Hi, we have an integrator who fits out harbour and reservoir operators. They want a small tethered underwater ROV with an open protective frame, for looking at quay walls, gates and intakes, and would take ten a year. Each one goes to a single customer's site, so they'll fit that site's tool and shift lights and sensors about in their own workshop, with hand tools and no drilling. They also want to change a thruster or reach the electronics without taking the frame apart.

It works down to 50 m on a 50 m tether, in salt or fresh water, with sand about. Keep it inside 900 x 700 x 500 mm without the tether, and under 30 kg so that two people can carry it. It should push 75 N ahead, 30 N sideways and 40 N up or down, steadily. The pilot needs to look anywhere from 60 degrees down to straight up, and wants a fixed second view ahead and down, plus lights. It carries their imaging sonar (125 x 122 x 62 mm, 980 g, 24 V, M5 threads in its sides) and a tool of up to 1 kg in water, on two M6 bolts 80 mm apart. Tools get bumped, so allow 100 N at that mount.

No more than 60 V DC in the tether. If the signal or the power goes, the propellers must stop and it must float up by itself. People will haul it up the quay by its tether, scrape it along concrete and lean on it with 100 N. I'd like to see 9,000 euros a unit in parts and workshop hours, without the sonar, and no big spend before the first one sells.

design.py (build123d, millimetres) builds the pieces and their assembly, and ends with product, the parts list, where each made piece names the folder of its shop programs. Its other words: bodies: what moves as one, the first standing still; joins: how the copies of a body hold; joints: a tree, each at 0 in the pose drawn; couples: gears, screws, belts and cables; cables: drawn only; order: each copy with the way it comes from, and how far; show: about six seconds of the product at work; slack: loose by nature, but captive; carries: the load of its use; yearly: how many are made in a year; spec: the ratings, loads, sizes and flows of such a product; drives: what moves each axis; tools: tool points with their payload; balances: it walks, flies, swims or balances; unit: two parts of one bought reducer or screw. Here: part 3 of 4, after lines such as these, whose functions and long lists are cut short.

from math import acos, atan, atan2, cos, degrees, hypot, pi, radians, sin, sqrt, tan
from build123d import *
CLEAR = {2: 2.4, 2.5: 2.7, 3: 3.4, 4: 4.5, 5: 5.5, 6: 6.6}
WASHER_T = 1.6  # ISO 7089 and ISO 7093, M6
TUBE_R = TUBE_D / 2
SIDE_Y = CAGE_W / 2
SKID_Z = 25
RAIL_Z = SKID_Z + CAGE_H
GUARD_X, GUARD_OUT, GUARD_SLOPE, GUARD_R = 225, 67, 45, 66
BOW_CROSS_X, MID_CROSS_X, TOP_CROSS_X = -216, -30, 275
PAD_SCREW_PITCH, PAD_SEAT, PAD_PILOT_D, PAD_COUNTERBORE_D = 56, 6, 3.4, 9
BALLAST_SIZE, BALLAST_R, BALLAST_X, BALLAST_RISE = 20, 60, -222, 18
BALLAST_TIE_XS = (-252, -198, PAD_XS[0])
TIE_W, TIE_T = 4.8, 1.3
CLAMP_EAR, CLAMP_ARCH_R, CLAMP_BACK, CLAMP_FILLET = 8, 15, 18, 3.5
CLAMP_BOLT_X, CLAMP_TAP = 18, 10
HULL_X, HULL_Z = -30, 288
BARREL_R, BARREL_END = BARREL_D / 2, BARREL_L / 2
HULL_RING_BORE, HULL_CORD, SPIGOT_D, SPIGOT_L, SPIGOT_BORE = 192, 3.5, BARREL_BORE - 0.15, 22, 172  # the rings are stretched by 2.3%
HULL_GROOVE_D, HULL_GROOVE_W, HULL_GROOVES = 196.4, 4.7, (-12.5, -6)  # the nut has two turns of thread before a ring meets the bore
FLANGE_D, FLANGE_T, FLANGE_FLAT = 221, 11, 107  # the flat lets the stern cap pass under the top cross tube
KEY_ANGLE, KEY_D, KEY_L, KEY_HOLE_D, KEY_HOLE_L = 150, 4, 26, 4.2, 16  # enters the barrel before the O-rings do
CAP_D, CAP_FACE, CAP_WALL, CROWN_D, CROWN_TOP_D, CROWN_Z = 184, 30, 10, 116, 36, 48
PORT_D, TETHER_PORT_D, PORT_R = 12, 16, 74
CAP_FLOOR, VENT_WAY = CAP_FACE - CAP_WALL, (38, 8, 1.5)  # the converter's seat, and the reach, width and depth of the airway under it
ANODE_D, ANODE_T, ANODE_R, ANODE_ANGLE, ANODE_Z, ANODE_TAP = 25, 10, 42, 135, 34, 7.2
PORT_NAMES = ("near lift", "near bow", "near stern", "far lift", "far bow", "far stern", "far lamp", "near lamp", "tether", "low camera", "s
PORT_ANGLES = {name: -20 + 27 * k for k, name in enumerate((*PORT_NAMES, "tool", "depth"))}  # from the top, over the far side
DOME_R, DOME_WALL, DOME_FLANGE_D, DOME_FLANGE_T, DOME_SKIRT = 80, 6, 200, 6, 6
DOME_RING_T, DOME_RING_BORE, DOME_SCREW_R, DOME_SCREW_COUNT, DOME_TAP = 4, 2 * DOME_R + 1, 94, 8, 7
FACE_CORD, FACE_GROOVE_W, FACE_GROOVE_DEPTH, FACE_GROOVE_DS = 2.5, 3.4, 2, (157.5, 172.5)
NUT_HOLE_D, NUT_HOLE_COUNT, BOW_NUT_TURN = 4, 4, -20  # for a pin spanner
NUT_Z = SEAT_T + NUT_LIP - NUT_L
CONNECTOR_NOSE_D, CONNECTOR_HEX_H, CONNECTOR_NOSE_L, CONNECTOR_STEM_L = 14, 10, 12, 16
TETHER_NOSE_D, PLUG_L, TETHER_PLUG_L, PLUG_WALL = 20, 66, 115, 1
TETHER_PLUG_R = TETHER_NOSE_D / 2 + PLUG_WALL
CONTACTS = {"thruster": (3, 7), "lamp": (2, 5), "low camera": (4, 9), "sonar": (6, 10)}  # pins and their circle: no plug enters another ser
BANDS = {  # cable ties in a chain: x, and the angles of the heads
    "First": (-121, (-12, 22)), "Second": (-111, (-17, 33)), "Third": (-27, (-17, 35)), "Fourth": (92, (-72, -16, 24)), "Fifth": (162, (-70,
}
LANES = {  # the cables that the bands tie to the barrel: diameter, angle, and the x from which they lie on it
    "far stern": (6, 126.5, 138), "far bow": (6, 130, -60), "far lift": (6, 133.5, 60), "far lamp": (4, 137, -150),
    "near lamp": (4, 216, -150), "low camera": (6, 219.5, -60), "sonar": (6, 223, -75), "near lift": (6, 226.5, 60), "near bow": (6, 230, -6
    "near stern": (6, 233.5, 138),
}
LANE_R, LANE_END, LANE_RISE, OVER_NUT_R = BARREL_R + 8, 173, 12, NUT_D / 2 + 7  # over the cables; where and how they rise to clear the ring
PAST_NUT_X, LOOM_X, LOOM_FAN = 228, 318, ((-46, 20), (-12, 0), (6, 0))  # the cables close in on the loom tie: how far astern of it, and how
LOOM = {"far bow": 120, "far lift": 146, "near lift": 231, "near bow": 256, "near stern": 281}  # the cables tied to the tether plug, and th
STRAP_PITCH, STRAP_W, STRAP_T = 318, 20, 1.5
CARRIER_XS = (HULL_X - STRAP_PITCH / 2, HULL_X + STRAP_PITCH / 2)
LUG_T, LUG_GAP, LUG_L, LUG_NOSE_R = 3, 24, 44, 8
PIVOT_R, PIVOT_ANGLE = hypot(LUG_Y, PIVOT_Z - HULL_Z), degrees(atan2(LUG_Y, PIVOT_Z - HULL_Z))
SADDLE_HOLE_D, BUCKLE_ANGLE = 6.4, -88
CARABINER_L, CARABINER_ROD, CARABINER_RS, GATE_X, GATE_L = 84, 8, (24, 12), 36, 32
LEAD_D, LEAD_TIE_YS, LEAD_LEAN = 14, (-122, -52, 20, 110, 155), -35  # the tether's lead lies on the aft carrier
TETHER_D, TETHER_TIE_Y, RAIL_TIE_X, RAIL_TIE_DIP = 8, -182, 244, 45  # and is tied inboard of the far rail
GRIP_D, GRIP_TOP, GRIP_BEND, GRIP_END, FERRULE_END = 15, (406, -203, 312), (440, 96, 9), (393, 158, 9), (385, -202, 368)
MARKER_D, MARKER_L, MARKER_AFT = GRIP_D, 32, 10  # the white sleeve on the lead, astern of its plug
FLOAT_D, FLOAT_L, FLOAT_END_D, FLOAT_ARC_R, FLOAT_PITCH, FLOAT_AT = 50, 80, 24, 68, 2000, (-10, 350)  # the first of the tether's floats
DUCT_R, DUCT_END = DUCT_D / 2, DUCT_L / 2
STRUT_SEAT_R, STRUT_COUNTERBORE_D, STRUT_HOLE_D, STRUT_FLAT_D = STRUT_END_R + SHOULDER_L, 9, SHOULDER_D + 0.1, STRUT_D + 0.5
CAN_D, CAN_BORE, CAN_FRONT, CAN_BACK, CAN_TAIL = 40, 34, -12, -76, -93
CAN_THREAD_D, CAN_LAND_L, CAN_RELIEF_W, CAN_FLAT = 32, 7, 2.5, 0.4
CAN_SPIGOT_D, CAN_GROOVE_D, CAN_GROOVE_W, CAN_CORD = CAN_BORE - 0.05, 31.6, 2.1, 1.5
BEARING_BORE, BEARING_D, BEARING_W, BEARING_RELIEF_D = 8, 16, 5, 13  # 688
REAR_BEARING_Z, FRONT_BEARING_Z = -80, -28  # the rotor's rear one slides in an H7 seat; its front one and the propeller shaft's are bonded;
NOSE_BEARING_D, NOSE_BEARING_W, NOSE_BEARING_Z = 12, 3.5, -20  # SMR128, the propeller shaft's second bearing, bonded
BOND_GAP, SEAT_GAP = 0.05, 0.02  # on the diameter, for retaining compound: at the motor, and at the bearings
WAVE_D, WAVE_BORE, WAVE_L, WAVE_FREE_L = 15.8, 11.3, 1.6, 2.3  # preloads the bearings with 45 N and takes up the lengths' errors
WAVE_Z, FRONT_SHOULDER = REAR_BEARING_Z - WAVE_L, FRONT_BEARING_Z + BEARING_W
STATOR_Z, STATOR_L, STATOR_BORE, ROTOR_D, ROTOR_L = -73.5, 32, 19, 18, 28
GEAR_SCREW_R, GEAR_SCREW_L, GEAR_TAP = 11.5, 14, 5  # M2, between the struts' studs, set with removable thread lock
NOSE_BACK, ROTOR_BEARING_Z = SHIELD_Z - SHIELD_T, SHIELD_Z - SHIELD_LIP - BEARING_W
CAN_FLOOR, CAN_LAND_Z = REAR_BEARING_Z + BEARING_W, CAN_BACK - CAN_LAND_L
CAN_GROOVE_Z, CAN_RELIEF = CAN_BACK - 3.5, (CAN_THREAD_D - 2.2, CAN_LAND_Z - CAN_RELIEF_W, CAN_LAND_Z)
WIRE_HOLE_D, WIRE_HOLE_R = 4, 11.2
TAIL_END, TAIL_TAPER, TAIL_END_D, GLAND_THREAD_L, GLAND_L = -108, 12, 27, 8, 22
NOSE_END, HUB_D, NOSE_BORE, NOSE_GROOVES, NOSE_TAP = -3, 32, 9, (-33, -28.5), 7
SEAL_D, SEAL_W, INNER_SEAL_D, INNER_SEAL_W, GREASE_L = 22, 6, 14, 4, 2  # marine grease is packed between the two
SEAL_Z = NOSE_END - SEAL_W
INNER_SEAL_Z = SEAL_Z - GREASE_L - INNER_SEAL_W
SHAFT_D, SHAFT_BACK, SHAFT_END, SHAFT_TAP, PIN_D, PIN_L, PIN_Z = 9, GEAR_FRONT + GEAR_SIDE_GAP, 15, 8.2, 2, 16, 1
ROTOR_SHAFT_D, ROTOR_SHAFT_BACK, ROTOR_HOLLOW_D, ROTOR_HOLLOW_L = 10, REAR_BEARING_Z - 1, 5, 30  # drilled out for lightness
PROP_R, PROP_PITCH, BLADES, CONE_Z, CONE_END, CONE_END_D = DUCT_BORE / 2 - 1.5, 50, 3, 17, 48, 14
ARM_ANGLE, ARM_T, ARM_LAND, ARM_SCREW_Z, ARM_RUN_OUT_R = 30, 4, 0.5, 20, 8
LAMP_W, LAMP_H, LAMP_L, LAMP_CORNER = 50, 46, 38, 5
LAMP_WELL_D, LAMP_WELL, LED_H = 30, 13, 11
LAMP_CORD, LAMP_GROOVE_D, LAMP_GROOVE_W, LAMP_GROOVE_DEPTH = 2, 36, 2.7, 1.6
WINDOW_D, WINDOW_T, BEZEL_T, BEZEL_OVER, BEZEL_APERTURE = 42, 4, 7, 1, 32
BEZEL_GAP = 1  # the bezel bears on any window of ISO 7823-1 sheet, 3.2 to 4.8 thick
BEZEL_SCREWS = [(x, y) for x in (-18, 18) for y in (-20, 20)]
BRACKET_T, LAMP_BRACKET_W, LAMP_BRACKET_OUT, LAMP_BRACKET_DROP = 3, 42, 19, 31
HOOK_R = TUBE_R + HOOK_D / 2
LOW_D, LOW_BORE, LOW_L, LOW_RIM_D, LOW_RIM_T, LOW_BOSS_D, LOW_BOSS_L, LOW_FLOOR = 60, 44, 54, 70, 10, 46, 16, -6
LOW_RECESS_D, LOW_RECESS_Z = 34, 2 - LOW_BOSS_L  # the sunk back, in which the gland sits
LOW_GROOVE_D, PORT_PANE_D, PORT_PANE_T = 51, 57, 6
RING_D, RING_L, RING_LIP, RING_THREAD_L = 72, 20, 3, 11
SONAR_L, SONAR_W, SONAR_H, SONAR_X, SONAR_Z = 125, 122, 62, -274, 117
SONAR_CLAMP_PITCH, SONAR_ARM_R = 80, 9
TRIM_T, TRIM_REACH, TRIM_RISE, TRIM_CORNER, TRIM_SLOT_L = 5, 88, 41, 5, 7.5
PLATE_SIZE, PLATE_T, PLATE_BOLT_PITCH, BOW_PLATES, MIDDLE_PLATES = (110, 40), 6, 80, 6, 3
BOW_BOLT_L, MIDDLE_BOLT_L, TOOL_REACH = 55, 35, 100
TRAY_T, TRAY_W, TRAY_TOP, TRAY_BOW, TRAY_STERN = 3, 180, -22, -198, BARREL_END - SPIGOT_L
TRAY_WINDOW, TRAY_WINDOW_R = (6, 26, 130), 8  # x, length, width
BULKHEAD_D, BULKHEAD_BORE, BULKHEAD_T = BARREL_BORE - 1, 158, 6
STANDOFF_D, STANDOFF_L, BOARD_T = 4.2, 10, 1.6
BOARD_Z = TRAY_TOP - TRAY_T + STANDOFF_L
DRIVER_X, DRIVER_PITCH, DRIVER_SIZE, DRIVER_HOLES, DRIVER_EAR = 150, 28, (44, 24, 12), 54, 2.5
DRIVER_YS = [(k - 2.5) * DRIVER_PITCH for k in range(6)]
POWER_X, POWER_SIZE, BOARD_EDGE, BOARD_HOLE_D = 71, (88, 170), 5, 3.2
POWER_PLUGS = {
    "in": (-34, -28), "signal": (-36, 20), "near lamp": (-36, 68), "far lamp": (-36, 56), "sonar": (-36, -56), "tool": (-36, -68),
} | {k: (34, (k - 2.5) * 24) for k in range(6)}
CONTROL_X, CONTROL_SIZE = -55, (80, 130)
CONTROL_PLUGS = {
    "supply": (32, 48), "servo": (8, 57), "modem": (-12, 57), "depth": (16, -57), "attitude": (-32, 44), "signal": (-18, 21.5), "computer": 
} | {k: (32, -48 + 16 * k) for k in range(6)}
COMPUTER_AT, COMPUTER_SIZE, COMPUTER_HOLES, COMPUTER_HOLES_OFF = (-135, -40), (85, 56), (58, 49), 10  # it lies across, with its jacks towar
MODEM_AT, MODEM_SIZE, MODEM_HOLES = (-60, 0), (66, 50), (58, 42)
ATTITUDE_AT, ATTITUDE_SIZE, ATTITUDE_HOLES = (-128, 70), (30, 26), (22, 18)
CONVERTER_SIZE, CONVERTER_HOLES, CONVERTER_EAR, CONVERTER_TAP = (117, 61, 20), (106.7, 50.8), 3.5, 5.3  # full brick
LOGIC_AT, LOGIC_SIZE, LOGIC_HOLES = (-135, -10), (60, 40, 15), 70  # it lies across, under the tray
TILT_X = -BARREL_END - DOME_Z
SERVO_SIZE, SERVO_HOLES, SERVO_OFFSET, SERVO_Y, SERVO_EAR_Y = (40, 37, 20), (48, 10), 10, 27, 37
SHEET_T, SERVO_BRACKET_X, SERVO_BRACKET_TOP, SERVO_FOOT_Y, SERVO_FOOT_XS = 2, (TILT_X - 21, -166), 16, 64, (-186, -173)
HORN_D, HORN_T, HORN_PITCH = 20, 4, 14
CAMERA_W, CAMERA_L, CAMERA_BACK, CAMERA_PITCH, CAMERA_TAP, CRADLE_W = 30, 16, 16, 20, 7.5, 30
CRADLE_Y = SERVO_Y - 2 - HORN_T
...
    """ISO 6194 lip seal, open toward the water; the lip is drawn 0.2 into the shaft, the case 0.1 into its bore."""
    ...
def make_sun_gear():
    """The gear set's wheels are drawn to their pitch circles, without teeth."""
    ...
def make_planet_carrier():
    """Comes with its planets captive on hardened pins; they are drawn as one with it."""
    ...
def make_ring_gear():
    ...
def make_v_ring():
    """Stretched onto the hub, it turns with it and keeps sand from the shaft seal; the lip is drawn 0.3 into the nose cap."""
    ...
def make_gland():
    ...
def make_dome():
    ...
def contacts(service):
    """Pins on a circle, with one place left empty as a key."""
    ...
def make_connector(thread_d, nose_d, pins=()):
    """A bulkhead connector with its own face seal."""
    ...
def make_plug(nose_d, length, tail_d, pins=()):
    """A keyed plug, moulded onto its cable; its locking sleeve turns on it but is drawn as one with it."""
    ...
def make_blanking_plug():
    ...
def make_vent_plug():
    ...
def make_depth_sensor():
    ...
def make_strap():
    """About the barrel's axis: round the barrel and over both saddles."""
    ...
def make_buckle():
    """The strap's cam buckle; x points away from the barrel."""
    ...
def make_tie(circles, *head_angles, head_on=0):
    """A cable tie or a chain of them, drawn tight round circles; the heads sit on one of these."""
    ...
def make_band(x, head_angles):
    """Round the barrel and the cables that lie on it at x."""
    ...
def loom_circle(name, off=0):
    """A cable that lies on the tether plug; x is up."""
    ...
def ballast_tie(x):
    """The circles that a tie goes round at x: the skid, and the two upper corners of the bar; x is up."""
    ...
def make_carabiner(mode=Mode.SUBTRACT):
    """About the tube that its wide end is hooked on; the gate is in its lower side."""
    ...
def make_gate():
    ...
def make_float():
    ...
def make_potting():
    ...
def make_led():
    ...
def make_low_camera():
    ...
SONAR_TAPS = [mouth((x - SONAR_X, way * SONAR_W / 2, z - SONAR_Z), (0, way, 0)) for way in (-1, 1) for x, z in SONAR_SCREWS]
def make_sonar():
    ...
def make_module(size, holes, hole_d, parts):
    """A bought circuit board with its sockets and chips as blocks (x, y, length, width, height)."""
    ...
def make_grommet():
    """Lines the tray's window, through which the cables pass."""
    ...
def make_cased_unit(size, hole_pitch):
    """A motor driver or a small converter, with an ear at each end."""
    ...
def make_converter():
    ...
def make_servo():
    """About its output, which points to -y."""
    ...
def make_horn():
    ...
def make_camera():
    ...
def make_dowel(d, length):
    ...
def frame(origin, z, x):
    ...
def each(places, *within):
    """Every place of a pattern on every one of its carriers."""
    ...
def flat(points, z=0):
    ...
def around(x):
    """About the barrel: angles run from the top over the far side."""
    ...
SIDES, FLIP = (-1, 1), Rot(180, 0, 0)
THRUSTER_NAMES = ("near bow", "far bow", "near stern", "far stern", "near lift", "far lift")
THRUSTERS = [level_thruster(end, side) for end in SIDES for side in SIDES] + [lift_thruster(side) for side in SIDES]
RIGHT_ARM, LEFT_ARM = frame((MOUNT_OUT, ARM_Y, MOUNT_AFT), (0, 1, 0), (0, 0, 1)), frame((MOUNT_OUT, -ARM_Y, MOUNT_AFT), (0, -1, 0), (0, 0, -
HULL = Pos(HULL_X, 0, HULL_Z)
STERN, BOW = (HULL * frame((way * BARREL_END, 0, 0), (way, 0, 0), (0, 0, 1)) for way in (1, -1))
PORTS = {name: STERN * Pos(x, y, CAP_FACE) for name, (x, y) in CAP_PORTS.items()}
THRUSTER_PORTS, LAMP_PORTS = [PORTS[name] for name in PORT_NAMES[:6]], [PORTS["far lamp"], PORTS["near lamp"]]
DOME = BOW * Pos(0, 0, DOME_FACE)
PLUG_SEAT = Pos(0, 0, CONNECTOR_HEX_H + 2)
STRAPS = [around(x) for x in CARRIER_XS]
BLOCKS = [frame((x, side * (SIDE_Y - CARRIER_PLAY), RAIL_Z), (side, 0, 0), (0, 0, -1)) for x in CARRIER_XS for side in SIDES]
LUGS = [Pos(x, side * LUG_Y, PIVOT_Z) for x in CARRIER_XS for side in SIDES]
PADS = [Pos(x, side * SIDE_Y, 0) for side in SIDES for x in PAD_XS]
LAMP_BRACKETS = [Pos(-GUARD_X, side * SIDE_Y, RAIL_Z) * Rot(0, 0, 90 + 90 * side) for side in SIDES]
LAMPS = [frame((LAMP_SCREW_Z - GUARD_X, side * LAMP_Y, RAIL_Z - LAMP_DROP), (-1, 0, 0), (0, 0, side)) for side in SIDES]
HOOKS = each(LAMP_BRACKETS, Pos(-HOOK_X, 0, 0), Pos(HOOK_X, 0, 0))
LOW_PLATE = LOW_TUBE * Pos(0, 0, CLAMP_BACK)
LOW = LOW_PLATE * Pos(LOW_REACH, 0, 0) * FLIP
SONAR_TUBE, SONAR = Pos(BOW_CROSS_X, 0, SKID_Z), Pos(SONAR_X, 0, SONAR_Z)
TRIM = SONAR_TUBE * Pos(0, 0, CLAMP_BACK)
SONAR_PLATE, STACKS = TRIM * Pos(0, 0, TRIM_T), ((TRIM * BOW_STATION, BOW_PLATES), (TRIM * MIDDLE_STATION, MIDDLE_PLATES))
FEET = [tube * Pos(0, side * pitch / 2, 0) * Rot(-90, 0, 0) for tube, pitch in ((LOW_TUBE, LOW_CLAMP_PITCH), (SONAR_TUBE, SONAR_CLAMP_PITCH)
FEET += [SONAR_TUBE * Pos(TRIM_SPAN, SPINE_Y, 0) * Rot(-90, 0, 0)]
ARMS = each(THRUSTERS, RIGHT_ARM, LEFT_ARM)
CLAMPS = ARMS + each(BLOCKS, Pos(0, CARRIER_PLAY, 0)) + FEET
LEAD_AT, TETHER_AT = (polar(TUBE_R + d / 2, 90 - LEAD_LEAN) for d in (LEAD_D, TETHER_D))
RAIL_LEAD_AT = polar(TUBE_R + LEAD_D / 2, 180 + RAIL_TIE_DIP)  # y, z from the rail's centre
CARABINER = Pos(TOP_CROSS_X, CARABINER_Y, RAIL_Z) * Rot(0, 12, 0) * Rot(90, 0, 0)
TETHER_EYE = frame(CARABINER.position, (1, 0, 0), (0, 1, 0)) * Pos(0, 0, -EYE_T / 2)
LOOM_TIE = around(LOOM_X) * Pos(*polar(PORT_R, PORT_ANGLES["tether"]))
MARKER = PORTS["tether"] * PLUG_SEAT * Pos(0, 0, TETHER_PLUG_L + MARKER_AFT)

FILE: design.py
SEIZINGS = [MARKER * Pos(0, 0, z) for z in (TIE_W, MARKER_L - TIE_W)] + [frame(GRIP_END, Vector(GRIP_BEND) - GRIP_END, (0, 0, 1)) * Pos(0, 0, TIE_W)]
FLOAT = frame((*FLOAT_AT, FLOAT_D / 2), (1, 0, 0), (0, 0, 1))
TILT = HULL * Pos(TILT_X, 0, 0)
UNDER = HULL * Pos(0, 0, TRAY_TOP - TRAY_T)
MODEM = HULL * Pos(*MODEM_AT, TRAY_TOP - STANDOFF_L) * FLIP
CONVERTER, LOGIC = STERN * frame((0, 0, CAP_FLOOR), (0, 0, -1), (0, 1, 0)), UNDER * Pos(*LOGIC_AT, 0) * Rot(0, 0, 90) * FLIP
COMPUTER, ATTITUDE = HULL * Pos(*COMPUTER_AT, BOARD_Z) * Rot(0, 0, 90), HULL * Pos(*ATTITUDE_AT, BOARD_Z)
COMPUTER_PARTS = ((34, -18, 21, 16, 13.5), (36, 1, 17, 13, 15.5), (36, 19, 17, 13, 15.5), (-15, 3, 14, 14, 6), (2.5, -16.5, 4, 22, 5.5), (-10, 24.5, 51, 5, 8.5))
MODEM_PARTS = ((21, 0, 21, 16, 13.5), (-26, 0, 9, 20, 10), (-4, 0, 16, 16, 4))
ATTITUDE_PARTS = ((9, 0, 6, 10, 7), (-2, 0, 5, 5, 1))

if __name__ == "__main__":
    loop, guard, cross, carrier, block = make_side_loop(), make_guard(), make_cross_tube(), make_carrier_tube(), make_carrier_block()
    lug, saddle, pad, ballast, cap, foot = make_strap_lug(), make_saddle(), make_skid_pad(), make_ballast_bar(), make_clamp_cap(), make_clamp_foot()
    ring_nut, strap, buckle = make_ring_nut(), make_strap(), make_buckle()
    duct, can, nose, cable_cap, shaft, strut = make_duct(), make_motor_can(), make_nose_cap(), make_cable_cap(), make_shaft(), make_strut()
    right_arm, left_arm, right_propeller, left_propeller = make_right_arm(), make_left_arm(), make_right_propeller(), make_left_propeller()
    stator, rotor = make_sleeve(CAN_BORE - BOND_GAP, STATOR_BORE, STATOR_L, 0.5), make_sleeve(ROTOR_D, ROTOR_SHAFT_D + BOND_GAP, ROTOR_L)
    inner_ring, outer_ring = make_sleeve(10.6, BEARING_BORE, BEARING_W, 0.3), make_sleeve(BEARING_D, 10.8, BEARING_W, 0.3)
    nose_inner, nose_outer = make_sleeve(9.2, BEARING_BORE, NOSE_BEARING_W, 0.1), make_sleeve(NOSE_BEARING_D, 9.4, NOSE_BEARING_W, 0.1)
    rotor_shaft, retainer, shield, gear_screw = make_rotor_shaft(), make_bearing_retainer(), make_end_shield(), make_cap_screw(2, GEAR_SCREW_L)
    sun_gear, planet_carrier, ring_gear = make_sun_gear(), make_planet_carrier(), make_ring_gear()
    wave_spring = make_sleeve(WAVE_D, WAVE_BORE, WAVE_L)
    cone, v_ring, gland, pin, strut_screw = make_cone(), make_v_ring(), make_gland(), make_dowel(PIN_D, PIN_L), make_shoulder_screw()
    seal, inner_seal = make_shaft_seal(SEAL_D, SEAL_W), make_shaft_seal(INNER_SEAL_D, INNER_SEAL_W)
    can_ring, hull_ring = make_o_ring(CAN_BORE - 2 * CAN_CORD, CAN_CORD), make_o_ring(HULL_GROOVE_D, HULL_CORD)  # as stretched
    lamp, bezel, window, lamp_bracket, hook = make_lamp_body(), make_lamp_bezel(), make_lamp_window(), make_lamp_bracket(), make_hook_bolt()
    led, potting, lamp_ring = make_led(), make_potting(), make_o_ring(LAMP_GROOVE_D - LAMP_CORD, LAMP_CORD)
    connectors = {service: make_connector(PORT_D, CONNECTOR_NOSE_D, contacts(service)) for service in CONTACTS}
    plugs = {service: make_plug(CONNECTOR_NOSE_D, PLUG_L, 8, contacts(service)) for service in CONTACTS}
    driver, bands = make_cased_unit(DRIVER_SIZE, DRIVER_HOLES), [around(x) * make_band(x, angles) for x, angles in BANDS.values()]
    lead_tie, tether_tie = (make_tie([(0, 0, TUBE_R), (*at, d / 2)], 170, head_on=1) for at, d in ((LEAD_AT, LEAD_D), (TETHER_AT, TETHER_D)))
    rail_tie, seizing = make_tie([(0, 0, TUBE_R), (*RAIL_LEAD_AT, LEAD_D / 2)], 100), make_tie([(0, 0, GRIP_D / 2)], 50)
    fore_tie, middle_tie, aft_tie = (make_tie(ballast_tie(x), -90) for x in BALLAST_TIE_XS)
    m4x16, m4x25, m4x40, m6x40, m3x14 = (make_cap_screw(*size) for size in ((4, 16), (4, 25), (4, 40), (6, 40), (3, 14)))
    m4x12, m4x10, m4x8, m5x12, m3x6, m3x8 = (make_button_screw(*size) for size in ((4, 12), (4, 10), (4, 8), (5, 12), (3, 6), (3, 8)))
    pad_screw, computer_screw = make_pan_screw(4.2, 16, 8, 3.5, 3.4), make_pan_screw(2.5, 6, 5, 2.1)
    plain_nut, m4_nut, m6_nut, washer = make_nut(), make_lock_nut(4), make_lock_nut(6), make_sleeve(12, 6.4, WASHER_T)
    trim_plate, trim_screw, spine_screw, dome_screw = make_trim_plate(), make_button_screw(4, 16), make_countersunk_screw(4, 12, 2.5), make_button_screw(3, 16)
    bow_bolt, middle_bolt, large_washer = make_hex_bolt(BOW_BOLT_L), make_hex_bolt(MIDDLE_BOLT_L), make_sleeve(18, 6.4, WASHER_T)
    standoff, small_standoff = make_sleeve(STANDOFF_D, 3, STANDOFF_L), make_sleeve(STANDOFF_D, 2.5, STANDOFF_L)
    bearings = each(THRUSTERS, Pos(0, 0, REAR_BEARING_Z), Pos(0, 0, ROTOR_BEARING_Z), Pos(0, 0, FRONT_BEARING_Z))
    on_skid = lambda x: [frame((x, side * SIDE_Y, SKID_Z), (-1, 0, 0), (0, 0, 1)) for side in SIDES]
    lug_face, board_top = LUG_GAP / 2 + LUG_T, BOARD_Z + BOARD_T
    assembly = Compound(children=[
        *[Pos(0, side * SIDE_Y, SKID_Z) * loop for side in SIDES],  # Side loop
        *[Pos(end * GUARD_X, side * SIDE_Y, SKID_Z) * Rot(0, 0, 90 + 90 * side) * guard for side in SIDES for end in SIDES],  # Guard
        *[Pos(x, 0, z) * cross for x, z in ((BOW_CROSS_X, SKID_Z), (MID_CROSS_X, SKID_Z), (GUARD_X, SKID_Z), (TOP_CROSS_X, RAIL_Z))],  # Cross tube
        TETHER_EYE * make_tether_eye(),  # Tether eye-1
        *[at * pad for at in PADS],  # Skid pad
        *[at * pad_screw for at in each(PADS, *[Pos(side * PAD_SCREW_PITCH / 2, 0, PAD_SEAT) * FLIP for side in SIDES])],  # Pad screw
        *[Pos(BALLAST_X, side * SIDE_Y, SKID_Z + TUBE_R) * ballast for side in SIDES],  # Ballast bar
        *[at * fore_tie for at in on_skid(BALLAST_TIE_XS[0])],  # Fore ballast tie
        *[at * middle_tie for at in on_skid(BALLAST_TIE_XS[1])],  # Middle ballast tie
        *[at * aft_tie for at in on_skid(BALLAST_TIE_XS[2])],  # Aft ballast tie
        *[Pos(x, 0, RAIL_Z) * carrier for x in CARRIER_XS],  # Carrier tube
        *[at * block for at in BLOCKS],  # Carrier block
        *[at * lug for at in LUGS],  # Strap lug
        *[at * saddle for at in each(STRAPS, Rot(0, 0, -PIVOT_ANGLE), Rot(0, 0, PIVOT_ANGLE))],  # Saddle
        *[at * mouth((-lug_face, 0, 0), (-1, 0, 0)) * m6x40 for at in LUGS],  # Saddle bolt
        *[at * mouth((lug_face, 0, 0), (1, 0, 0)) * large_washer for at in LUGS],  # Saddle washer
        *[at * mouth((lug_face + WASHER_T, 0, 0), (1, 0, 0)) * m6_nut for at in LUGS],  # Saddle nut
        *[at * strap for at in STRAPS],  # Strap
        *[at * Rot(0, 0, BUCKLE_ANGLE) * Pos(BARREL_R + STRAP_T, 0, 0) * buckle for at in STRAPS],  # Buckle
        *[at * cap for at in CLAMPS],  # Clamp cap
        *[at * m4x25 for at in each(ARMS, *CLAMP_BOLTS)],  # Arm bolt
        *[at * m4x16 for at in each(CLAMPS[len(ARMS):], *CLAMP_BOLTS)],  # Clamp bolt
        STERN * Pos(0, 0, -BARREL_END) * make_barrel(),  # Barrel-1
        bands[0],  # First band-1
        bands[1],  # Second band-1
        bands[2],  # Third band-1
        bands[3],  # Fourth band-1
        bands[4],  # Fifth band-1
        STERN * make_stern_cap(),  # Stern cap-1
        STERN * Pos(*KEY_AT, FLANGE_T - KEY_L) * make_dowel(KEY_D, KEY_L),  # Key pin-1
        STERN * Pos(*ANODE_AT, ANODE_Z) * make_sleeve(ANODE_D, CLEAR[5], ANODE_T, 1),  # Anode-1
        STERN * Pos(*ANODE_AT, ANODE_Z + ANODE_T) * make_button_screw(5, 16),  # Anode screw-1
        BOW * make_dome_seat(),  # Dome seat-1
        DOME * make_dome(),  # Dome-1
        DOME * Pos(0, 0, DOME_FLANGE_T) * make_dome_ring(),  # Dome ring-1
        *[DOME * at * dome_screw for at in flat(DOME_SCREWS, DOME_FLANGE_T + DOME_RING_T)],  # Dome screw
        *[at * hull_ring for at in each([STERN, BOW], *[Pos(0, 0, z) for z in HULL_GROOVES])],  # Barrel O-ring
        DOME * Pos(0, 0, -FACE_GROOVE_DEPTH / 2) * make_o_ring(FACE_GROOVE_DS[0] - FACE_CORD, FACE_CORD),  # Inner dome O-ring-1
        DOME * Pos(0, 0, -FACE_GROOVE_DEPTH / 2) * make_o_ring(FACE_GROOVE_DS[1] - FACE_CORD, FACE_CORD),  # Outer dome O-ring-1
        STERN * Pos(0, 0, FLANGE_T) * make_thrust_ring(),  # Thrust ring-1
        *[at * Pos(0, 0, NUT_Z) * ring_nut for at in (STERN, BOW * Rot(0, 0, BOW_NUT_TURN))],  # Ring nut
        *[at * connectors["thruster"] for at in THRUSTER_PORTS],  # Connector
        *[at * PLUG_SEAT * plugs["thruster"] for at in THRUSTER_PORTS],  # Plug
        *[at * connectors["lamp"] for at in LAMP_PORTS],  # Lamp connector
        *[at * PLUG_SEAT * plugs["lamp"] for at in LAMP_PORTS],  # Lamp plug
        PORTS["low camera"] * connectors["low camera"],  # Camera connector-1
        PORTS["low camera"] * PLUG_SEAT * plugs["low camera"],  # Camera plug-1
        PORTS["sonar"] * connectors["sonar"],  # Sonar connector-1
        PORTS["sonar"] * PLUG_SEAT * plugs["sonar"],  # Sonar plug-1
        PORTS["tool"] * make_blanking_plug(),  # Blanking plug-1
        PORTS["tether"] * make_connector(TETHER_PORT_D, TETHER_NOSE_D),  # Tether connector-1
        PORTS["tether"] * PLUG_SEAT * make_plug(TETHER_NOSE_D, TETHER_PLUG_L, LEAD_D + 1),  # Tether plug-1
        PORTS["depth"] * make_depth_sensor(),  # Depth sensor-1

        STERN * Pos(0, 0, CROWN_Z) * make_vent_plug(),  # Vent plug-1
        *[Pos(CARRIER_XS[1], y, RAIL_Z) * Rot(90, 0, 0) * lead_tie for y in LEAD_TIE_YS],  # Lead tie
        Pos(CARRIER_XS[1], TETHER_TIE_Y, RAIL_Z) * Rot(90, 0, 0) * tether_tie,  # Tether tie-1
        frame((RAIL_TIE_X, SIDE_Y, RAIL_Z), (1, 0, 0), (0, 1, 0)) * rail_tie,  # Rail tie-1
        LOOM_TIE * make_tie([(0, 0, TETHER_PLUG_R), *map(loom_circle, LOOM)], 20),  # Loom tie-1
        MARKER * make_sleeve(MARKER_D, LEAD_D, MARKER_L),  # Lead marker-1
        *[at * seizing for at in SEIZINGS],  # Seizing tie
        FLOAT * make_float(),  # Tether float-1
        CARABINER * make_carabiner(),  # Carabiner-1
        CARABINER * make_gate(),  # Gate-1
        *[at * duct for at in THRUSTERS],  # Duct
        *[at * can for at in THRUSTERS],  # Motor can
        *[at * nose for at in THRUSTERS],  # Nose cap
        *[at * cable_cap for at in THRUSTERS],  # Cable cap
        *[at * Pos(0, 0, TAIL_END) * FLIP * gland for at in THRUSTERS],  # Gland
        *[at * can_ring for at in each(THRUSTERS, *[Pos(0, 0, z) for z in (*NOSE_GROOVES[::-1], CAN_GROOVE_Z)])],  # Can O-ring
        *[at * Pos(0, 0, STATOR_Z) * stator for at in THRUSTERS],  # Stator
        *[at * Pos(0, 0, STATOR_Z + (STATOR_L - ROTOR_L) / 2) * rotor for at in THRUSTERS],  # Rotor
        *[at * shaft for at in THRUSTERS],  # Shaft
        *[at * inner_ring for at in bearings],  # Bearing inner ring
        *[at * outer_ring for at in bearings],  # Bearing outer ring
        *[at * rotor_shaft for at in THRUSTERS],  # Rotor shaft
        *[at * Pos(0, 0, NOSE_BEARING_Z) * nose_inner for at in THRUSTERS],  # Nose bearing inner ring
        *[at * Pos(0, 0, NOSE_BEARING_Z) * nose_outer for at in THRUSTERS],  # Nose bearing outer ring
        *[at * sun_gear for at in THRUSTERS],  # Sun gear
        *[at * planet_carrier for at in THRUSTERS],  # Planet carrier
        *[at * ring_gear for at in THRUSTERS],  # Ring gear
        *[at * retainer for at in THRUSTERS],  # Bearing retainer
        *[at * shield for at in THRUSTERS],  # End shield
        *[at * gear_screw for at in each(THRUSTERS, *SHIELD_HOLES)],  # Gear screw
        *[at * Pos(0, 0, WAVE_Z) * wave_spring for at in THRUSTERS],  # Wave spring
        *[at * Pos(0, 0, SEAL_Z) * seal for at in THRUSTERS],  # Shaft seal
        *[at * Pos(0, 0, INNER_SEAL_Z) * inner_seal for at in THRUSTERS],  # Inner seal
        *[at * radial(-PIN_L / 2, 0, PIN_Z) * pin for at in THRUSTERS],  # Drive pin
        *[at * right_propeller for at in THRUSTERS[0::2]],  # Right propeller
        *[at * left_propeller for at in THRUSTERS[1::2]],  # Left propeller
        *[at * cone for at in THRUSTERS],  # Cone
        *[at * v_ring for at in THRUSTERS],  # V-ring
        *[at * Pos(0, 0, CONE_END) * m4x40 for at in THRUSTERS],  # Propeller screw
        *[at * Pos(0, 0, -CAN_FLAT) * strut for at in each(THRUSTERS, *CAN_STRUTS)],  # Strut
        *[at * Pos(0, 0, STRUT_SEAT_R - DUCT_R) * strut_screw for at in each(THRUSTERS, *DUCT_STRUTS)],  # Strut screw
        *[at * RIGHT_ARM * right_arm for at in THRUSTERS],  # Right arm
        *[at * LEFT_ARM * left_arm for at in THRUSTERS],  # Left arm
        *[at * Pos(0, 0, ARM_T) * m4x12 for at in each(THRUSTERS, *DUCT_TAPS)],  # Arm screw
        *[at * lamp for at in LAMPS],  # Lamp body
        *[at * potting for at in LAMPS],  # Potting
        *[at * Pos(0, 0, LAMP_L - LAMP_WELL) * led for at in LAMPS],  # LED
        *[at * Pos(0, 0, LAMP_L - LAMP_GROOVE_DEPTH / 2) * lamp_ring for at in LAMPS],  # Lamp O-ring
        *[at * Pos(0, 0, LAMP_L) * window for at in LAMPS],  # Lamp window
        *[at * Pos(0, 0, LAMP_L + BEZEL_GAP) * bezel for at in LAMPS],  # Lamp bezel
        *[at * m3x14 for at in each(LAMPS, *flat(BEZEL_SCREWS, LAMP_L + BEZEL_GAP + BEZEL_T))],  # Bezel screw
        *[at * lamp_bracket for at in LAMP_BRACKETS],  # Lamp bracket
        *[at * Pos(0, 0, BRACKET_T) * m4x10 for at in each(LAMPS, *LAMP_TAPS)],  # Lamp screw
        *[at * hook for at in HOOKS],  # Hook bolt
        *[at * Pos(0, HOOK_R, TUBE_R + BRACKET_T) * m4_nut for at in HOOKS],  # Hook nut
        *[at * Pos(0, -HOOK_R, TUBE_R + BRACKET_T) * plain_nut for at in HOOKS],  # Anchor nut
        *[at * foot for at in FEET],  # Clamp foot
        *[at * m4x10 for at in each(FEET[:2], *[mouth((side * CLAMP_BOLT_X, -CLAMP_BACK - BRACKET_T, 0), (0, -1, 0)) for side in SIDES])],  # Foot screw
        LOW_PLATE * make_camera_plate(),  # Camera plate-1
        LOW * make_camera_can(),  # Camera can-1
        *[LOW * at * FLIP * m4x8 for at in flat(LOW_SCREWS, -BRACKET_T)],  # Can screw
        LOW * Pos(0, 0, LOW_RECESS_Z) * FLIP * gland,  # Gland-7
        LOW * Pos(0, 0, LOW_RIM_T + 6) * make_low_camera(),  # Low camera-1
        LOW * Pos(0, 0, LOW_L - LAMP_GROOVE_DEPTH / 2) * make_o_ring(LOW_GROOVE_D - LAMP_CORD, LAMP_CORD),  # Port O-ring-1
        LOW * Pos(0, 0, LOW_L) * make_camera_port(),  # Camera port-1
        LOW * Pos(0, 0, LOW_L + PORT_PANE_T + RING_LIP - RING_L) * make_camera_bezel(),  # Camera bezel-1
        SONAR_PLATE * make_sonar_bracket(),  # Sonar bracket-1
        TRIM * make_trim_arm(),  # Trim arm-1
        *[SONAR_PLATE * at * trim_screw for at in flat(FOOT_SCREWS[SONAR_CLAMP_PITCH], BRACKET_T)],  # Trim screw
        *[TRIM * at * spine_screw for at in SPINE_SCREWS],  # Spine screw
        *[at * Pos(0, 0, k * PLATE_T) * trim_plate for at, count in STACKS for k in range(count)],  # Trim plate
        *[TRIM * at * Pos(0, 0, BOW_PLATES * PLATE_T) * bow_bolt for at in STATION_HOLES[:2]],  # Trim bolt
        *[TRIM * at * Pos(0, 0, MIDDLE_PLATES * PLATE_T) * middle_bolt for at in STATION_HOLES[2:]],  # Middle trim bolt
        *[TRIM * at * FLIP * Pos(0, 0, TRIM_T) * washer for at in STATION_HOLES],  # Trim washer
        *[TRIM * at * FLIP * Pos(0, 0, TRIM_T + WASHER_T) * m6_nut for at in STATION_HOLES],  # Trim nut
        SONAR * make_sonar(),  # Sonar-1
        *[SONAR * at * Pos(0, 0, BRACKET_T) * m5x12 for at in SONAR_TAPS],  # Sonar screw
        HULL * make_tray(),  # Tray-1
        HULL * Pos(TRAY_WINDOW[0], 0, TRAY_TOP - TRAY_T / 2) * make_grommet(),  # Edge grommet-1
        *[STERN * at * Pos(0, 0, TRAY_T) * m4x10 for at in CAP_TRAY_TAPS],  # Tray screw
        HULL * frame((TRAY_BOW, 0, 0), (-1, 0, 0), (0, 0, 1)) * make_bulkhead(),  # Bulkhead-1
        *[HULL * mouth((TRAY_BOW - BULKHEAD_T, y, z), (-1, 0, 0)) * m4x10 for y, z in BULKHEAD_SCREWS],  # Bulkhead screw
        *[UNDER * at * standoff for at in flat(TOP_STANDOFFS)],  # Standoff
        *[HULL * at * FLIP * standoff for at in flat(MODEM_STANDOFFS, TRAY_TOP)],  # Standoff
        *[UNDER * at * small_standoff for at in flat(COMPUTER_STANDOFFS)],  # Computer standoff
        HULL * Pos(POWER_X, 0, BOARD_Z) * make_power_board(),  # Power board-1
        HULL * Pos(CONTROL_X, 0, BOARD_Z) * make_control_board(),  # Control board-1
        ATTITUDE * make_module(ATTITUDE_SIZE, corners(ATTITUDE_HOLES), BOARD_HOLE_D, ATTITUDE_PARTS),  # Attitude sensor-1
        COMPUTER * make_module(COMPUTER_SIZE, COMPUTER_SCREWS, CLEAR[2.5], COMPUTER_PARTS),  # Computer-1
        MODEM * make_module(MODEM_SIZE, corners(MODEM_HOLES), BOARD_HOLE_D, MODEM_PARTS),  # Modem-1
        *[HULL * at * m3x6 for at in flat(TOP_STANDOFFS, board_top)],  # Board screw
        *[MODEM * at * m3x6 for at in flat(corners(MODEM_HOLES), BOARD_T)],  # Board screw
        *[HULL * at * computer_screw for at in flat(COMPUTER_STANDOFFS, board_top)],  # Computer screw
        *[HULL * Pos(DRIVER_X, y, TRAY_TOP) * driver for y in DRIVER_YS],  # Motor driver
        *[HULL * at * m3x6 for at in flat(DRIVER_SCREWS, TRAY_TOP + DRIVER_EAR)],  # Driver screw
        CONVERTER * make_converter(),  # Converter-1
        *[CONVERTER * at * m3x8 for at in flat(corners(CONVERTER_HOLES), CONVERTER_EAR)],  # Converter screw
        LOGIC * make_cased_unit(LOGIC_SIZE, LOGIC_HOLES),  # Logic converter-1
        *[UNDER * at * FLIP * m3x6 for at in flat(LOGIC_SCREWS, -DRIVER_EAR)],  # Logic converter screw
        HULL * make_servo_bracket(),  # Servo bracket-1
        *[HULL * at * m3x6 for at in flat(SERVO_FOOT_SCREWS, TRAY_TOP + BRACKET_T)],  # Bracket screw
        TILT * make_servo(),  # Tilt servo-1
        *[HULL * mouth((x, SERVO_EAR_Y + 3, z), (0, 1, 0)) * m3x6 for x, z in SERVO_SCREWS],  # Servo screw
        TILT * make_horn(),  # Servo horn-1
        TILT * make_camera_cradle(),  # Camera cradle-1
        *[TILT * mouth((0, CRADLE_Y - SHEET_T, side * HORN_PITCH / 2), (0, -1, 0)) * m3x6 for side in SIDES],  # Horn screw
        TILT * make_camera(),  # Pilot camera-1
        *[TILT * mouth((CAMERA_BACK + SHEET_T, 0, side * CAMERA_PITCH / 2), (1, 0, 0)) * m3x8 for side in SIDES],  # Camera screw
    ])


# ================================================================ wiring
# Supply: 48 V 18 A at the tether plug. The tether is 50 m of two 2.5 mm2 cores (0.7 ohm) and one data pair; the surface
#   unit raises its output to 60 V at most to make up the drop. The latching stop button, the contactor that it drops,
#   the 25 A main fuse and the earth-leakage trip are in that unit: the button takes the supply from every drive.
# Tether: an aramid braid under its jacket (2 mm2, breaks at 3 kN) takes the pull off the cores and gives it to the grip; with the
#   carabiner in its eye, the length from grip to first tie stays slack. It weighs 96 g a metre, 0.45 N in water. A float of 0.9 N
#   every 2 m makes it neutral in fresh water and 1 N light in the sea, and the vehicle carries 0.5 N of it at most: 1 degree of pitch.
#   It is drawn as far as the first of its 25 floats
# 48 V: tether plug > tether connector > converter and logic converter (both 36 to 75 V in, isolated, each with its own fuse
#   and over-temperature cut-out). An overload, a blown fuse or a cut-out on 24 V leaves control and video running.
# 24 V 33 A: converter > two 4 mm2 cores > power board (XT60) > 1 milliohm shunt > a 10 A fuse and an XT30 outlet for each of
#   the six motor drivers; 2 A for the sonar, 2 A for a tool at the spare port, and behind a high-side switch 1 A for each
#   lamp (0.4 A). A bleed resistor empties the bus when the supply is cut.
# Each thruster (24 V, 5 A rated, 9 A peak; sensorless, no brake): 20 A driver > three 1 mm2 cores > connector > plug >
#   cable > gland > stator. Its pulse signal comes from the control board, which reads the shunt and the bus voltage every
#   millisecond, ramps reversals, scales all six pulses back to hold the bus at 32 A, and stops them after 1 s without commands.
#   Each driver's current limit is set to the peak, and folds back to the rated current after 30 s.
# 12 V 3.3 A: logic converter > control board > three 5 V 2 A regulators: one for the computer with both cameras, one for the
#   tilt servo alone, one for the microcontroller, the modem and the sensors. Depth and attitude sensors: I2C.
# Data: tether pair > modem > computer; cameras and sonar > computer; computer > control board by a serial line; a four-core
#   lead between the boards carries ground, the lamps' command, the bus current and the bus voltage.
# Board plugs (JST): a lead fits only sockets of its own pin-out. 12 V inlet VH 2; 24 V outlets XH 2; servo XH 3; between the
#   boards XH 4; computer XH 5; drivers' pulses PH 2; modem PH 3; both I2C sensors PH 4.
def cable(d, finish, *points, first="frame", lead=0):
    """A cable that is laid along a polygon, straight for its lead, with each corner rounded as widely as its legs allow."""
    at = [Vector(p) for p in points]
    legs = [b - a for a, b in zip(at, at[1:])]
    ways = [leg.normalized() for leg in legs]
    turns = [0, *(tan(radians(a.get_angle(b) / 2)) for a, b in zip(ways, ways[1:])), 0]
    radii = [(leg.length - lead * (k == 0)) / max(turns[k] + turns[k + 1], 0.01) for k, leg in enumerate(legs)]
    through = [(at[0], ways[0])]
    for k, corner in enumerate(at[1:-1]):
        back = min(radii[k], radii[k + 1]) * turns[k + 1]
        for place, heading in ((corner - ways[k] * back, ways[k]), (corner + ways[k + 1] * back, ways[k + 1])):
            if min((place - through[-1][0]).length, (place - at[-1]).length) > 0.5:
                through.append((place, heading))
    through.append((at[-1], ways[-1]))
    stations = [["frame" if k else first, [round(v, 2) for v in p], [round(v, 3) for v in w]] for k, (p, w) in enumerate(through)]
    return {"d": d, "finish": finish, "through": stations}


def point(place, *at):
    return (place * Pos(*at)).position


def way(place, *direction):
    return [round(v, 5) for v in point(place, *direction) - place.position]


def beside_barrel(x, angle, r=OVER_NUT_R):
    """A place that clears the ring nuts, or another radius."""
    z, y = polar(r, angle)
    return x, y, HULL_Z + z


def lane(name):
    """Along the barrel under the bands, and up over the ring nut, where those for the loom tie keep under the others."""
    d, angle, start = LANES[name]
    r, past = LANE_R - d / 2, OVER_NUT_R + (-3 if name in LOOM else 3)
    return beside_barrel(start, angle, r), beside_barrel(LANE_END, angle, r), beside_barrel(LANE_END + LANE_RISE, angle), beside_barrel(PAST_NUT_X, angle, past)


def in_loom(name, astern, off=0):
    return point(LOOM_TIE, *loom_circle(name, off)[:2], -astern)


def to_plug(name, loop_x, *loop_at):
    """Along its lane, then through the loom tie or to an angle and radius of its own, and round a loop astern into its plug."""
    tail = point(PORTS[name] * PLUG_SEAT, 0, 0, PLUG_L)
    under = [in_loom(name, *at) for at in (*LOOM_FAN, (loop_x - LOOM_X, 0))] if name in LOOM else [beside_barrel(loop_x, *loop_at)]
    return [*lane(name), *under, (loop_x, tail.Y, tail.Z), tail]


def aft(name, *loop):
    """From ahead, down onto the barrel, and on to its plug."""
    _, angle, start = LANES[name]
    return [beside_barrel(start - 28, angle), *to_plug(name, *loop)]


def from_thruster(name, stand_off, *points):
    at, gland = THRUSTERS[THRUSTER_NAMES.index(name)], GLAND_THREAD_L + GLAND_L
    return cable(6, BLACK, point(at, 0, 0, TAIL_END + GLAND_THREAD_L), point(at, 0, 0, TAIL_END - GLAND_L - stand_off), *points, lead=gland)


def from_lamp(side, *points):
    at = LAMPS[SIDES.index(side)]
    elbow = point(at, 0, 0, -12.5)
    return cable(4, BLACK, point(at, 0, 0, LAMP_L - LAMP_WELL), elbow, elbow - Vector(0, 0, 40), *points, lead=LAMP_L - LAMP_WELL)


def inside(d, finish, *points, **more):
    return cable(d, finish, *[point(HULL, *p) for p in points], **more)


def arch(a, b, z):
    return a, (*a[:2], z), (*b[:2], z), b


def stem(name, x=BARREL_END + CAP_FACE - CONNECTOR_STEM_L):
    """A connector's inner end, or a place straight ahead of it."""
    z, y = polar(PORT_R, PORT_ANGLES[name])
    return x, y, z


def on_top(place, part):
    return tuple(point(place, *part[:2], BOARD_T + part[4]) - HULL.position)


def into_jack(jack, z):
    """From a height, down and level into one of the computer's jacks."""
    x, y, length, _, height = jack
    before, at = (tuple(point(COMPUTER, x + length / 2 + out, y, BOARD_T + height / 2) - HULL.position) for out in (40, 0))
    return (*before[:2], z), before, at


BLACK, RED, YELLOW, GREY = "black rubber", "#c81e28 plastic", "#e6cf62 plastic", "grey plastic"
POWER = {name: (POWER_X + x, y, BOARD_Z + BOARD_T) for name, (x, y) in POWER_PLUGS.items()}
CONTROL = {name: (CONTROL_X + x, y, BOARD_Z + BOARD_T) for name, (x, y) in CONTROL_PLUGS.items()}
DRIVER_TOP, WINDOW_X = TRAY_TOP + DRIVER_SIZE[2], TRAY_WINDOW[0]
CONVERTER_X, LOGIC_Z = BARREL_END + CAP_FLOOR - CONVERTER_SIZE[2], TRAY_TOP - TRAY_T - LOGIC_SIZE[2]  # the faces that their leads leave
ETHERNET, MIDDLE_USB, OUTER_USB, _, CAMERA_SOCKET, PIN_HEADER = COMPUTER_PARTS
MODEM_JACK, MODEM_TERMINAL = point(MODEM, 31.5, 0, 8) - HULL.position, point(MODEM, -26, 0, BOARD_T + 10) - HULL.position
(LEAD_X, LEAD_Z), (TETHER_X, TETHER_Z) = ((CARRIER_XS[1] + x, RAIL_Z + z) for x, z in (LEAD_AT, TETHER_AT))
RAIL_LEAD = SIDE_Y + RAIL_LEAD_AT[0], RAIL_Z + RAIL_LEAD_AT[1]
TETHER_TAIL, SPLICE_YS = point(PORTS["tether"] * PLUG_SEAT, 0, 0, TETHER_PLUG_L), (-100, -155)


def phase_lead(at, finish):
    """From the stator, past the rear bearing, into the thruster's cable."""
    jacket = TAIL_END + GLAND_THREAD_L
    path = ((WIRE_HOLE_R, STATOR_Z), (WIRE_HOLE_R, CAN_LAND_Z - 4), (0, jacket + 3), (0, jacket - 2))
    return cable(1.7, finish, *[point(at, x, 0, z) for x, z in path], lead=STATOR_Z - CAN_LAND_Z)


def motor_leads(k):
    name, end = PORT_NAMES[k], (DRIVER_X + 16, DRIVER_YS[k], DRIVER_TOP)
    _, y, z = stem(name)
    climb = [stem(name, 215)] if z > 15 else [stem(name, 228), (195, y, 22)] if z > -5 else [stem(name, 228), (228, 0.9 * y, 22)]
    return inside(3.5, BLACK, stem(name), *climb, (*end[:2], max(22, z - 20)), end)


def supply_core(off, finish):
    """From the tether connector, up behind the tray's lip, into the converter."""
    x, y, z = stem("tether")
    return inside(3.5, finish, (x, y + off, z), (CONVERTER_X - 12, y + off, z), (CONVERTER_X - 12, y + off, -12), (CONVERTER_X, y + off, -12))


def through_window(name, y, z, *end):
    """From a low connector, under the tray and up through its window."""
    return inside(3, GREY, stem(name), stem(name, 150), (WINDOW_X + 40, y, -50), (WINDOW_X + 4, y, -50), (WINDOW_X + 4, y, z), *end)


# Between its gland, its ties and its plug, no free length of a thruster's, lamp's, camera's or sonar's cable can reach a propeller.
CABLES = [
    from_thruster("near bow", 30, (-120, -215, 205), (-112, -140, 205), *aft("near bow", 350)),
    from_thruster("far bow", 30, (-120, 215, 205), (-112, 140, 205), *aft("far bow", 343)),
    from_thruster("near stern", 25, *to_plug("near stern", 343)),
    from_thruster("far stern", 25, *to_plug("far stern", 329, 120, 112)),
    from_thruster("near lift", 24, *aft("near lift", 357)),
    from_thruster("far lift", 24, *aft("far lift", 350)),
    from_lamp(-1, (-226, -116, 325), (-226, -116, 230), *aft("near lamp", 326, 185, 108)),
    from_lamp(1, (-226, 116, 325), (-226, 116, 230), *aft("far lamp", 326, 138, 116)),
    cable(
        6, BLACK, point(LOW, 0, 0, LOW_RIM_T + 6), point(LOW, 0, 0, -LOW_BOSS_L - GLAND_L - 24), *aft("low camera", 329, 221, 114),
        lead=LOW_RIM_T + 6 + LOW_BOSS_L + GLAND_L,
    ),
    cable(6, BLACK, point(SONAR, SONAR_L / 2 + 24, 0, 0), point(SONAR, SONAR_L / 2 + 60, 0, 0), *aft("sonar", 329, 232, 118)),

    # the tether: its thick lead, the taped splice, the run along the rail, the braided grip with its ferrule on the carabiner, the free length
    cable(
        LEAD_D, "#26272b rubber", TETHER_TAIL, (455, TETHER_TAIL.Y, TETHER_TAIL.Z), (490, 120, 300), (455, 150, 391), (305, 212, 378),
        (RAIL_TIE_X + 14, *RAIL_LEAD), (RAIL_TIE_X - 14, *RAIL_LEAD), (190, 204, LEAD_Z - 2), (LEAD_X, 205, LEAD_Z + 6),
        (LEAD_X, LEAD_TIE_YS[-1] + 4, LEAD_Z), (LEAD_X, SPLICE_YS[0], LEAD_Z), lead=MARKER_AFT + MARKER_L,
    ),
    cable(LEAD_D - 1, RED, *[(LEAD_X, y, LEAD_Z) for y in SPLICE_YS]),
    cable(
        TETHER_D, YELLOW, (LEAD_X, SPLICE_YS[1], LEAD_Z), (TETHER_X, TETHER_TIE_Y + 10, TETHER_Z), (TETHER_X, -204, TETHER_Z), (175, -224, RAIL_Z + 28),
        (300, -218, RAIL_Z + 17), (350, -216, RAIL_Z + 10), (392, -210, 372), GRIP_TOP,
    ),
    cable(11, "stainless steel", point(CARABINER, CARABINER_L + CARABINER_RS[1] + 4, 0, 0), FERRULE_END, first="carabiner"),
    cable(9, "#23221c fabric", FERRULE_END, (394, -202, 350), GRIP_TOP),
    cable(GRIP_D, "#4a4420 fabric", GRIP_TOP, (415, -190, 240), (440, -135, 130), (475, -60, 50), (468, 30, 12), GRIP_BEND, GRIP_END, lead=2 * TIE_W),
    cable(TETHER_D, YELLOW, GRIP_END, (355, 210, 4), (280, 315, 4), (240, 372, 4), point(FLOAT, 0, 0, FLOAT_L), point(FLOAT, 0, 0, -FLOAT_L / 2)),
    # inside the thrusters and the housing
    *[phase_lead(at * Pos(*polar(1, angle), 0), finish) for at in THRUSTERS for angle, finish in ((0, RED), (120, "white plastic"), (240, "blue plastic"))],
    *[motor_leads(k) for k in range(6)],
    *[inside(4, RED, *arch(POWER[k], (DRIVER_X - 16, y, DRIVER_TOP), 26)) for k, y in enumerate(DRIVER_YS)],
    *[inside(2, "white plastic", *arch(CONTROL[k], (DRIVER_X, y, DRIVER_TOP), 46)) for k, y in enumerate(DRIVER_YS)],
    supply_core(-2, RED), supply_core(2, BLACK),
    inside(7, RED, (CONVERTER_X, POWER["in"][1], 12), (190, POWER["in"][1], 12), (120, POWER["in"][1], 36), (*POWER["in"][:2], 36), POWER["in"]),
    inside(3, RED, stem("tether"), stem("tether", LOGIC_AT[0]), (LOGIC_AT[0], stem("tether")[1], LOGIC_Z)),
    inside(
        3, RED, (LOGIC_AT[0], 10, LOGIC_Z), (LOGIC_AT[0], 10, -68), (WINDOW_X - 4, 46, -68), (WINDOW_X - 4, 46, 22), (*CONTROL["supply"][:2], 22),
        CONTROL["supply"],
    ),
    inside(3, GREY, *arch(POWER["signal"], CONTROL["signal"], 30)),
    inside(2.5, "blue plastic", stem("tether"), (215, -8, -82), (MODEM_TERMINAL.X, -5, -82), MODEM_TERMINAL - Vector(0, 5, 0)),
    inside(2.5, RED, *arch(CONTROL["modem"], (WINDOW_X - 6, 54, -62), 30), (MODEM_TERMINAL.X, 5, -62), MODEM_TERMINAL + Vector(0, 5, 0)),
    inside(4, "blue plastic", MODEM_JACK, (WINDOW_X + 5, 0, MODEM_JACK.Z), (WINDOW_X, 0, 62), *into_jack(ETHERNET, 62)),
    through_window("far lamp", 40, 20, (*POWER["far lamp"][:2], 20), POWER["far lamp"]),
    through_window("near lamp", 28, 36, (*POWER["near lamp"][:2], 36), POWER["near lamp"]),
    through_window("low camera", -50, 54, *into_jack(MIDDLE_USB, 54)),
    inside(3, GREY, stem("sonar"), stem("sonar", 228), (228, -74, 30), (0, -80, 36), *into_jack(OUTER_USB, 36)),
    inside(2.5, RED, stem("sonar"), stem("sonar", 234), (234, -74, 20), (200, -80, 20), (*POWER["sonar"][:2], 38), POWER["sonar"]),
    inside(2.5, GREY, stem("depth"), (*CONTROL["depth"][:2], stem("depth")[2]), CONTROL["depth"]),
    inside(3, GREY, *arch(CONTROL["computer"], on_top(COMPUTER, PIN_HEADER), 24)),
    inside(2.5, GREY, *arch(CONTROL["attitude"], on_top(ATTITUDE, ATTITUDE_PARTS[0]), 20)),
    inside(2.5, RED, CONTROL["servo"], (*CONTROL["servo"][:2], 28), (-165, 58, 28), (-190, 55, 0), (TILT_X + SERVO_OFFSET + SERVO_SIZE[0] / 2, 55, 0)),
    inside(
        3, GREY, (TILT_X + 3, -CAMERA_W / 2, 0), (TILT_X + 3, -55, 0), (-215, -55, 32), (*on_top(COMPUTER, CAMERA_SOCKET)[:2], 32),
        on_top(COMPUTER, CAMERA_SOCKET), first="camera",
    ),
]


# ================================================================ order of assembly
def copies(name, count, group=0):
    """The copies of a piece that belong to one of several like units."""
    return [f"{name}-{group * count + k + 1}" for k in range(count)]


def put(names, direction=None, travel=None, **more):
    step = {"put": [names] if isinstance(names, str) else names, **more}
    return step | {"from": list(direction), "travel": travel} if direction else step


def build(name, steps, direction=None, travel=None, **more):
    """A group that is built aside, and the step that fits it."""
    return [{"group": name, "steps": steps}, put(f"@{name}", direction, travel, **more)]


def screws(names, places, travel=30):
    return [put(name, way(at, 0, 0, 1), travel) for name, at in zip(names, places)]


def close_clamp(k):
    out, bolts = way(CLAMPS[k], 0, 1, 0), copies("Arm bolt", 2, k) if k < len(ARMS) else copies("Clamp bolt", 2, k - len(ARMS))
    return [put(f"Clamp cap-{k + 1}", out, 30), put(bolts, out, 30)]


def propeller(k):
    return f"{('Right', 'Left')[k % 2]} propeller-{k // 2 + 1}"


def fit_thruster(k):
    at, n, name = THRUSTERS[k], k + 1, THRUSTER_NAMES[k]
    fore, back, out = way(at, 0, 0, 1), way(at, 0, 0, -1), way(at, 1, 0, 0)
    bearing = lambda j: [f"Bearing {ring} ring-{3 * k + j}" for ring in ("inner", "outer")]
    rings = copies("Can O-ring", 3, k)
    nose_bearing = [f"Nose bearing {ring} ring-{n}" for ring in ("inner", "outer")]
    rotor = [put(f"Rotor shaft-{n}"), put(f"Rotor-{n}", back, 45), put(bearing(1), back, 15), put(bearing(2), fore, 15), put(f"Sun gear-{n}", fore, 10)]
    shaft = [
        put(f"Shaft-{n}"), put(nose_bearing, fore, 40), put(bearing(3), back, 15), put(f"Bearing retainer-{n}", back, 10), put(f"Planet carrier-{n}", back, 10),
    ]
    nose = [
        put(f"Nose cap-{n}"), put(rings[0], back, 15), put(rings[1], back, 12), put(f"Inner seal-{n}", fore, 20), put(f"Shaft seal-{n}", fore, 15),
        *build(f"{name} shaft", shaft, back, 60), put(f"Ring gear-{n}", back, 15), put(f"End shield-{n}", back, 10),
        put(copies("Gear screw", 3, k), back, 20), *build(f"{name} rotor", rotor, back, 15),
    ]
    steps = [
        put(f"Motor can-{n}"), put(f"Wave spring-{n}", fore, 75), put(f"Stator-{n}", fore, 65),
        *build(f"{name} nose", nose, fore, 75),
        put(rings[2], back, 20), put(f"Cable cap-{n}", back, 25), put(f"Gland-{n}", back, 15), put(f"Drive pin-{n}", out, 20),
        *screws(copies("Strut", 3, k), each([at], *CAN_STRUTS), 15), put(f"Duct-{n}", fore, 60), *screws(copies("Strut screw", 3, k), each([at], *DUCT_STRUTS), 20),
        *build(f"{name} propeller", [put(propeller(k)), put(f"V-ring-{n}", back, 10)], fore, 45), put(f"Cone-{n}", fore, 30), put(f"Propeller screw-{n}", fore, 45),
        put(f"Left arm-{n}", out, 25), put(f"Right arm-{n}", out, 25), *screws(copies("Arm screw", 4, k), each([at], *DUCT_TAPS), 20),
    ]
    return [*build(f"{name} thruster", steps, path=[way(at, -16, 0, 0), way(at, 0, 0, 230)]), *close_clamp(2 * k), *close_clamp(2 * k + 1)]


def fit_carrier(k):
    lugs = [2 * k + 1, 2 * k + 2]
    steps = [put(f"Carrier tube-{k + 1}"), put(f"Carrier block-{lugs[0]}", NEAR, 20), put(f"Carrier block-{lugs[1]}", FAR, 20), put(copies("Strap lug", 2, k), BELOW, 20),
             put(copies("Saddle", 2, k), BELOW, 45), put(copies("Saddle bolt", 2, k), FORE, 45), put(copies("Saddle washer", 2, k), AFT, 20),
             put(copies("Saddle nut", 2, k), AFT, 20)]
    turn = {"at": [CARRIER_XS[k], 0, RAIL_Z], "axis": [0, 0, 1], "angle": 25}
    return [*build(f"carrier {k + 1}", steps, ABOVE, 110, turn=turn), *close_clamp(12 + 2 * k), *close_clamp(13 + 2 * k)]


def fit_lamp(k):
    n, side = k + 1, way(LAMPS[k], 0, 1, 0)
    steps = [put(f"Lamp body-{n}"), put(f"LED-{n}", FORE, 20), put(f"Potting-{n}", in_place="poured"), put(f"Lamp O-ring-{n}", FORE, 10), put(f"Lamp window-{n}", FORE, 10),
             put(f"Lamp bezel-{n}", FORE, 15), put(copies("Bezel screw", 4, k), FORE, 20), put(f"Lamp bracket-{n}", side, 20),
             put(copies("Lamp screw", 2, k), side, 15)]
    return [*build(f"lamp {n}", steps, ABOVE, 60), put(copies("Hook bolt", 2, k), BELOW, 50), put(copies("Anchor nut", 2, k) + copies("Hook nut", 2, k), ABOVE, 20)]


FORE, AFT, NEAR, FAR, ABOVE, BELOW = (-1, 0, 0), (1, 0, 0), (0, -1, 0), (0, 1, 0), (0, 0, 1), (0, 0, -1)
VIEW, BEHIND = way(LOW, 0, 0, 1), way(LOW, 0, 0, -1)
STANDOFFS, BOARD_SCREWS = (copies(name, len(TOP_STANDOFFS + MODEM_STANDOFFS)) for name in ("Standoff", "Board screw"))  # the last four hold the modem
BAND_NAMES = [f"{name} band-1" for name in BANDS]
TILT_UNIT = [
    put("Servo bracket-1"), *build("servo", [put(["Tilt servo-1", "Servo horn-1"])], FAR, 45), put(copies("Servo screw", 4), FAR, 15),
    put("Camera cradle-1", NEAR, 20), put(copies("Horn screw", 2), NEAR, 15), put("Pilot camera-1", FORE, 40), put(copies("Camera screw", 2), AFT, 12),
]
TRAY_UNIT = [
    put("Tray-1"), put("Edge grommet-1", in_place="wound"),  # a strip that is pushed on round the edge
    put(STANDOFFS[:-4], BELOW, 15), put(STANDOFFS[-4:], ABOVE, 15), put(copies("Computer standoff", 4), BELOW, 15),
    put(copies("Motor driver", 6), ABOVE, 20), put(copies("Driver screw", 12), ABOVE, 20), put("Logic converter-1", BELOW, 30),
    put(copies("Logic converter screw", 2), BELOW, 30),
    put(["Power board-1", "Control board-1", "Attitude sensor-1", "Computer-1"], ABOVE, 30), put(BOARD_SCREWS[:-4], ABOVE, 20),
    put(copies("Computer screw", 4), ABOVE, 20),
    put("Modem-1", BELOW, 30), put(BOARD_SCREWS[-4:], BELOW, 20), *build("tilt unit", TILT_UNIT, ABOVE, 50), put(copies("Bracket screw", 2), ABOVE, 20),
]
CONNECTORS = [*copies("Connector", 6), *copies("Lamp connector", 2), "Camera connector-1", "Sonar connector-1", "Tether connector-1"]
PLUGS = [*copies("Plug", 6), *copies("Lamp plug", 2), "Camera plug-1", "Sonar plug-1", "Tether plug-1"]
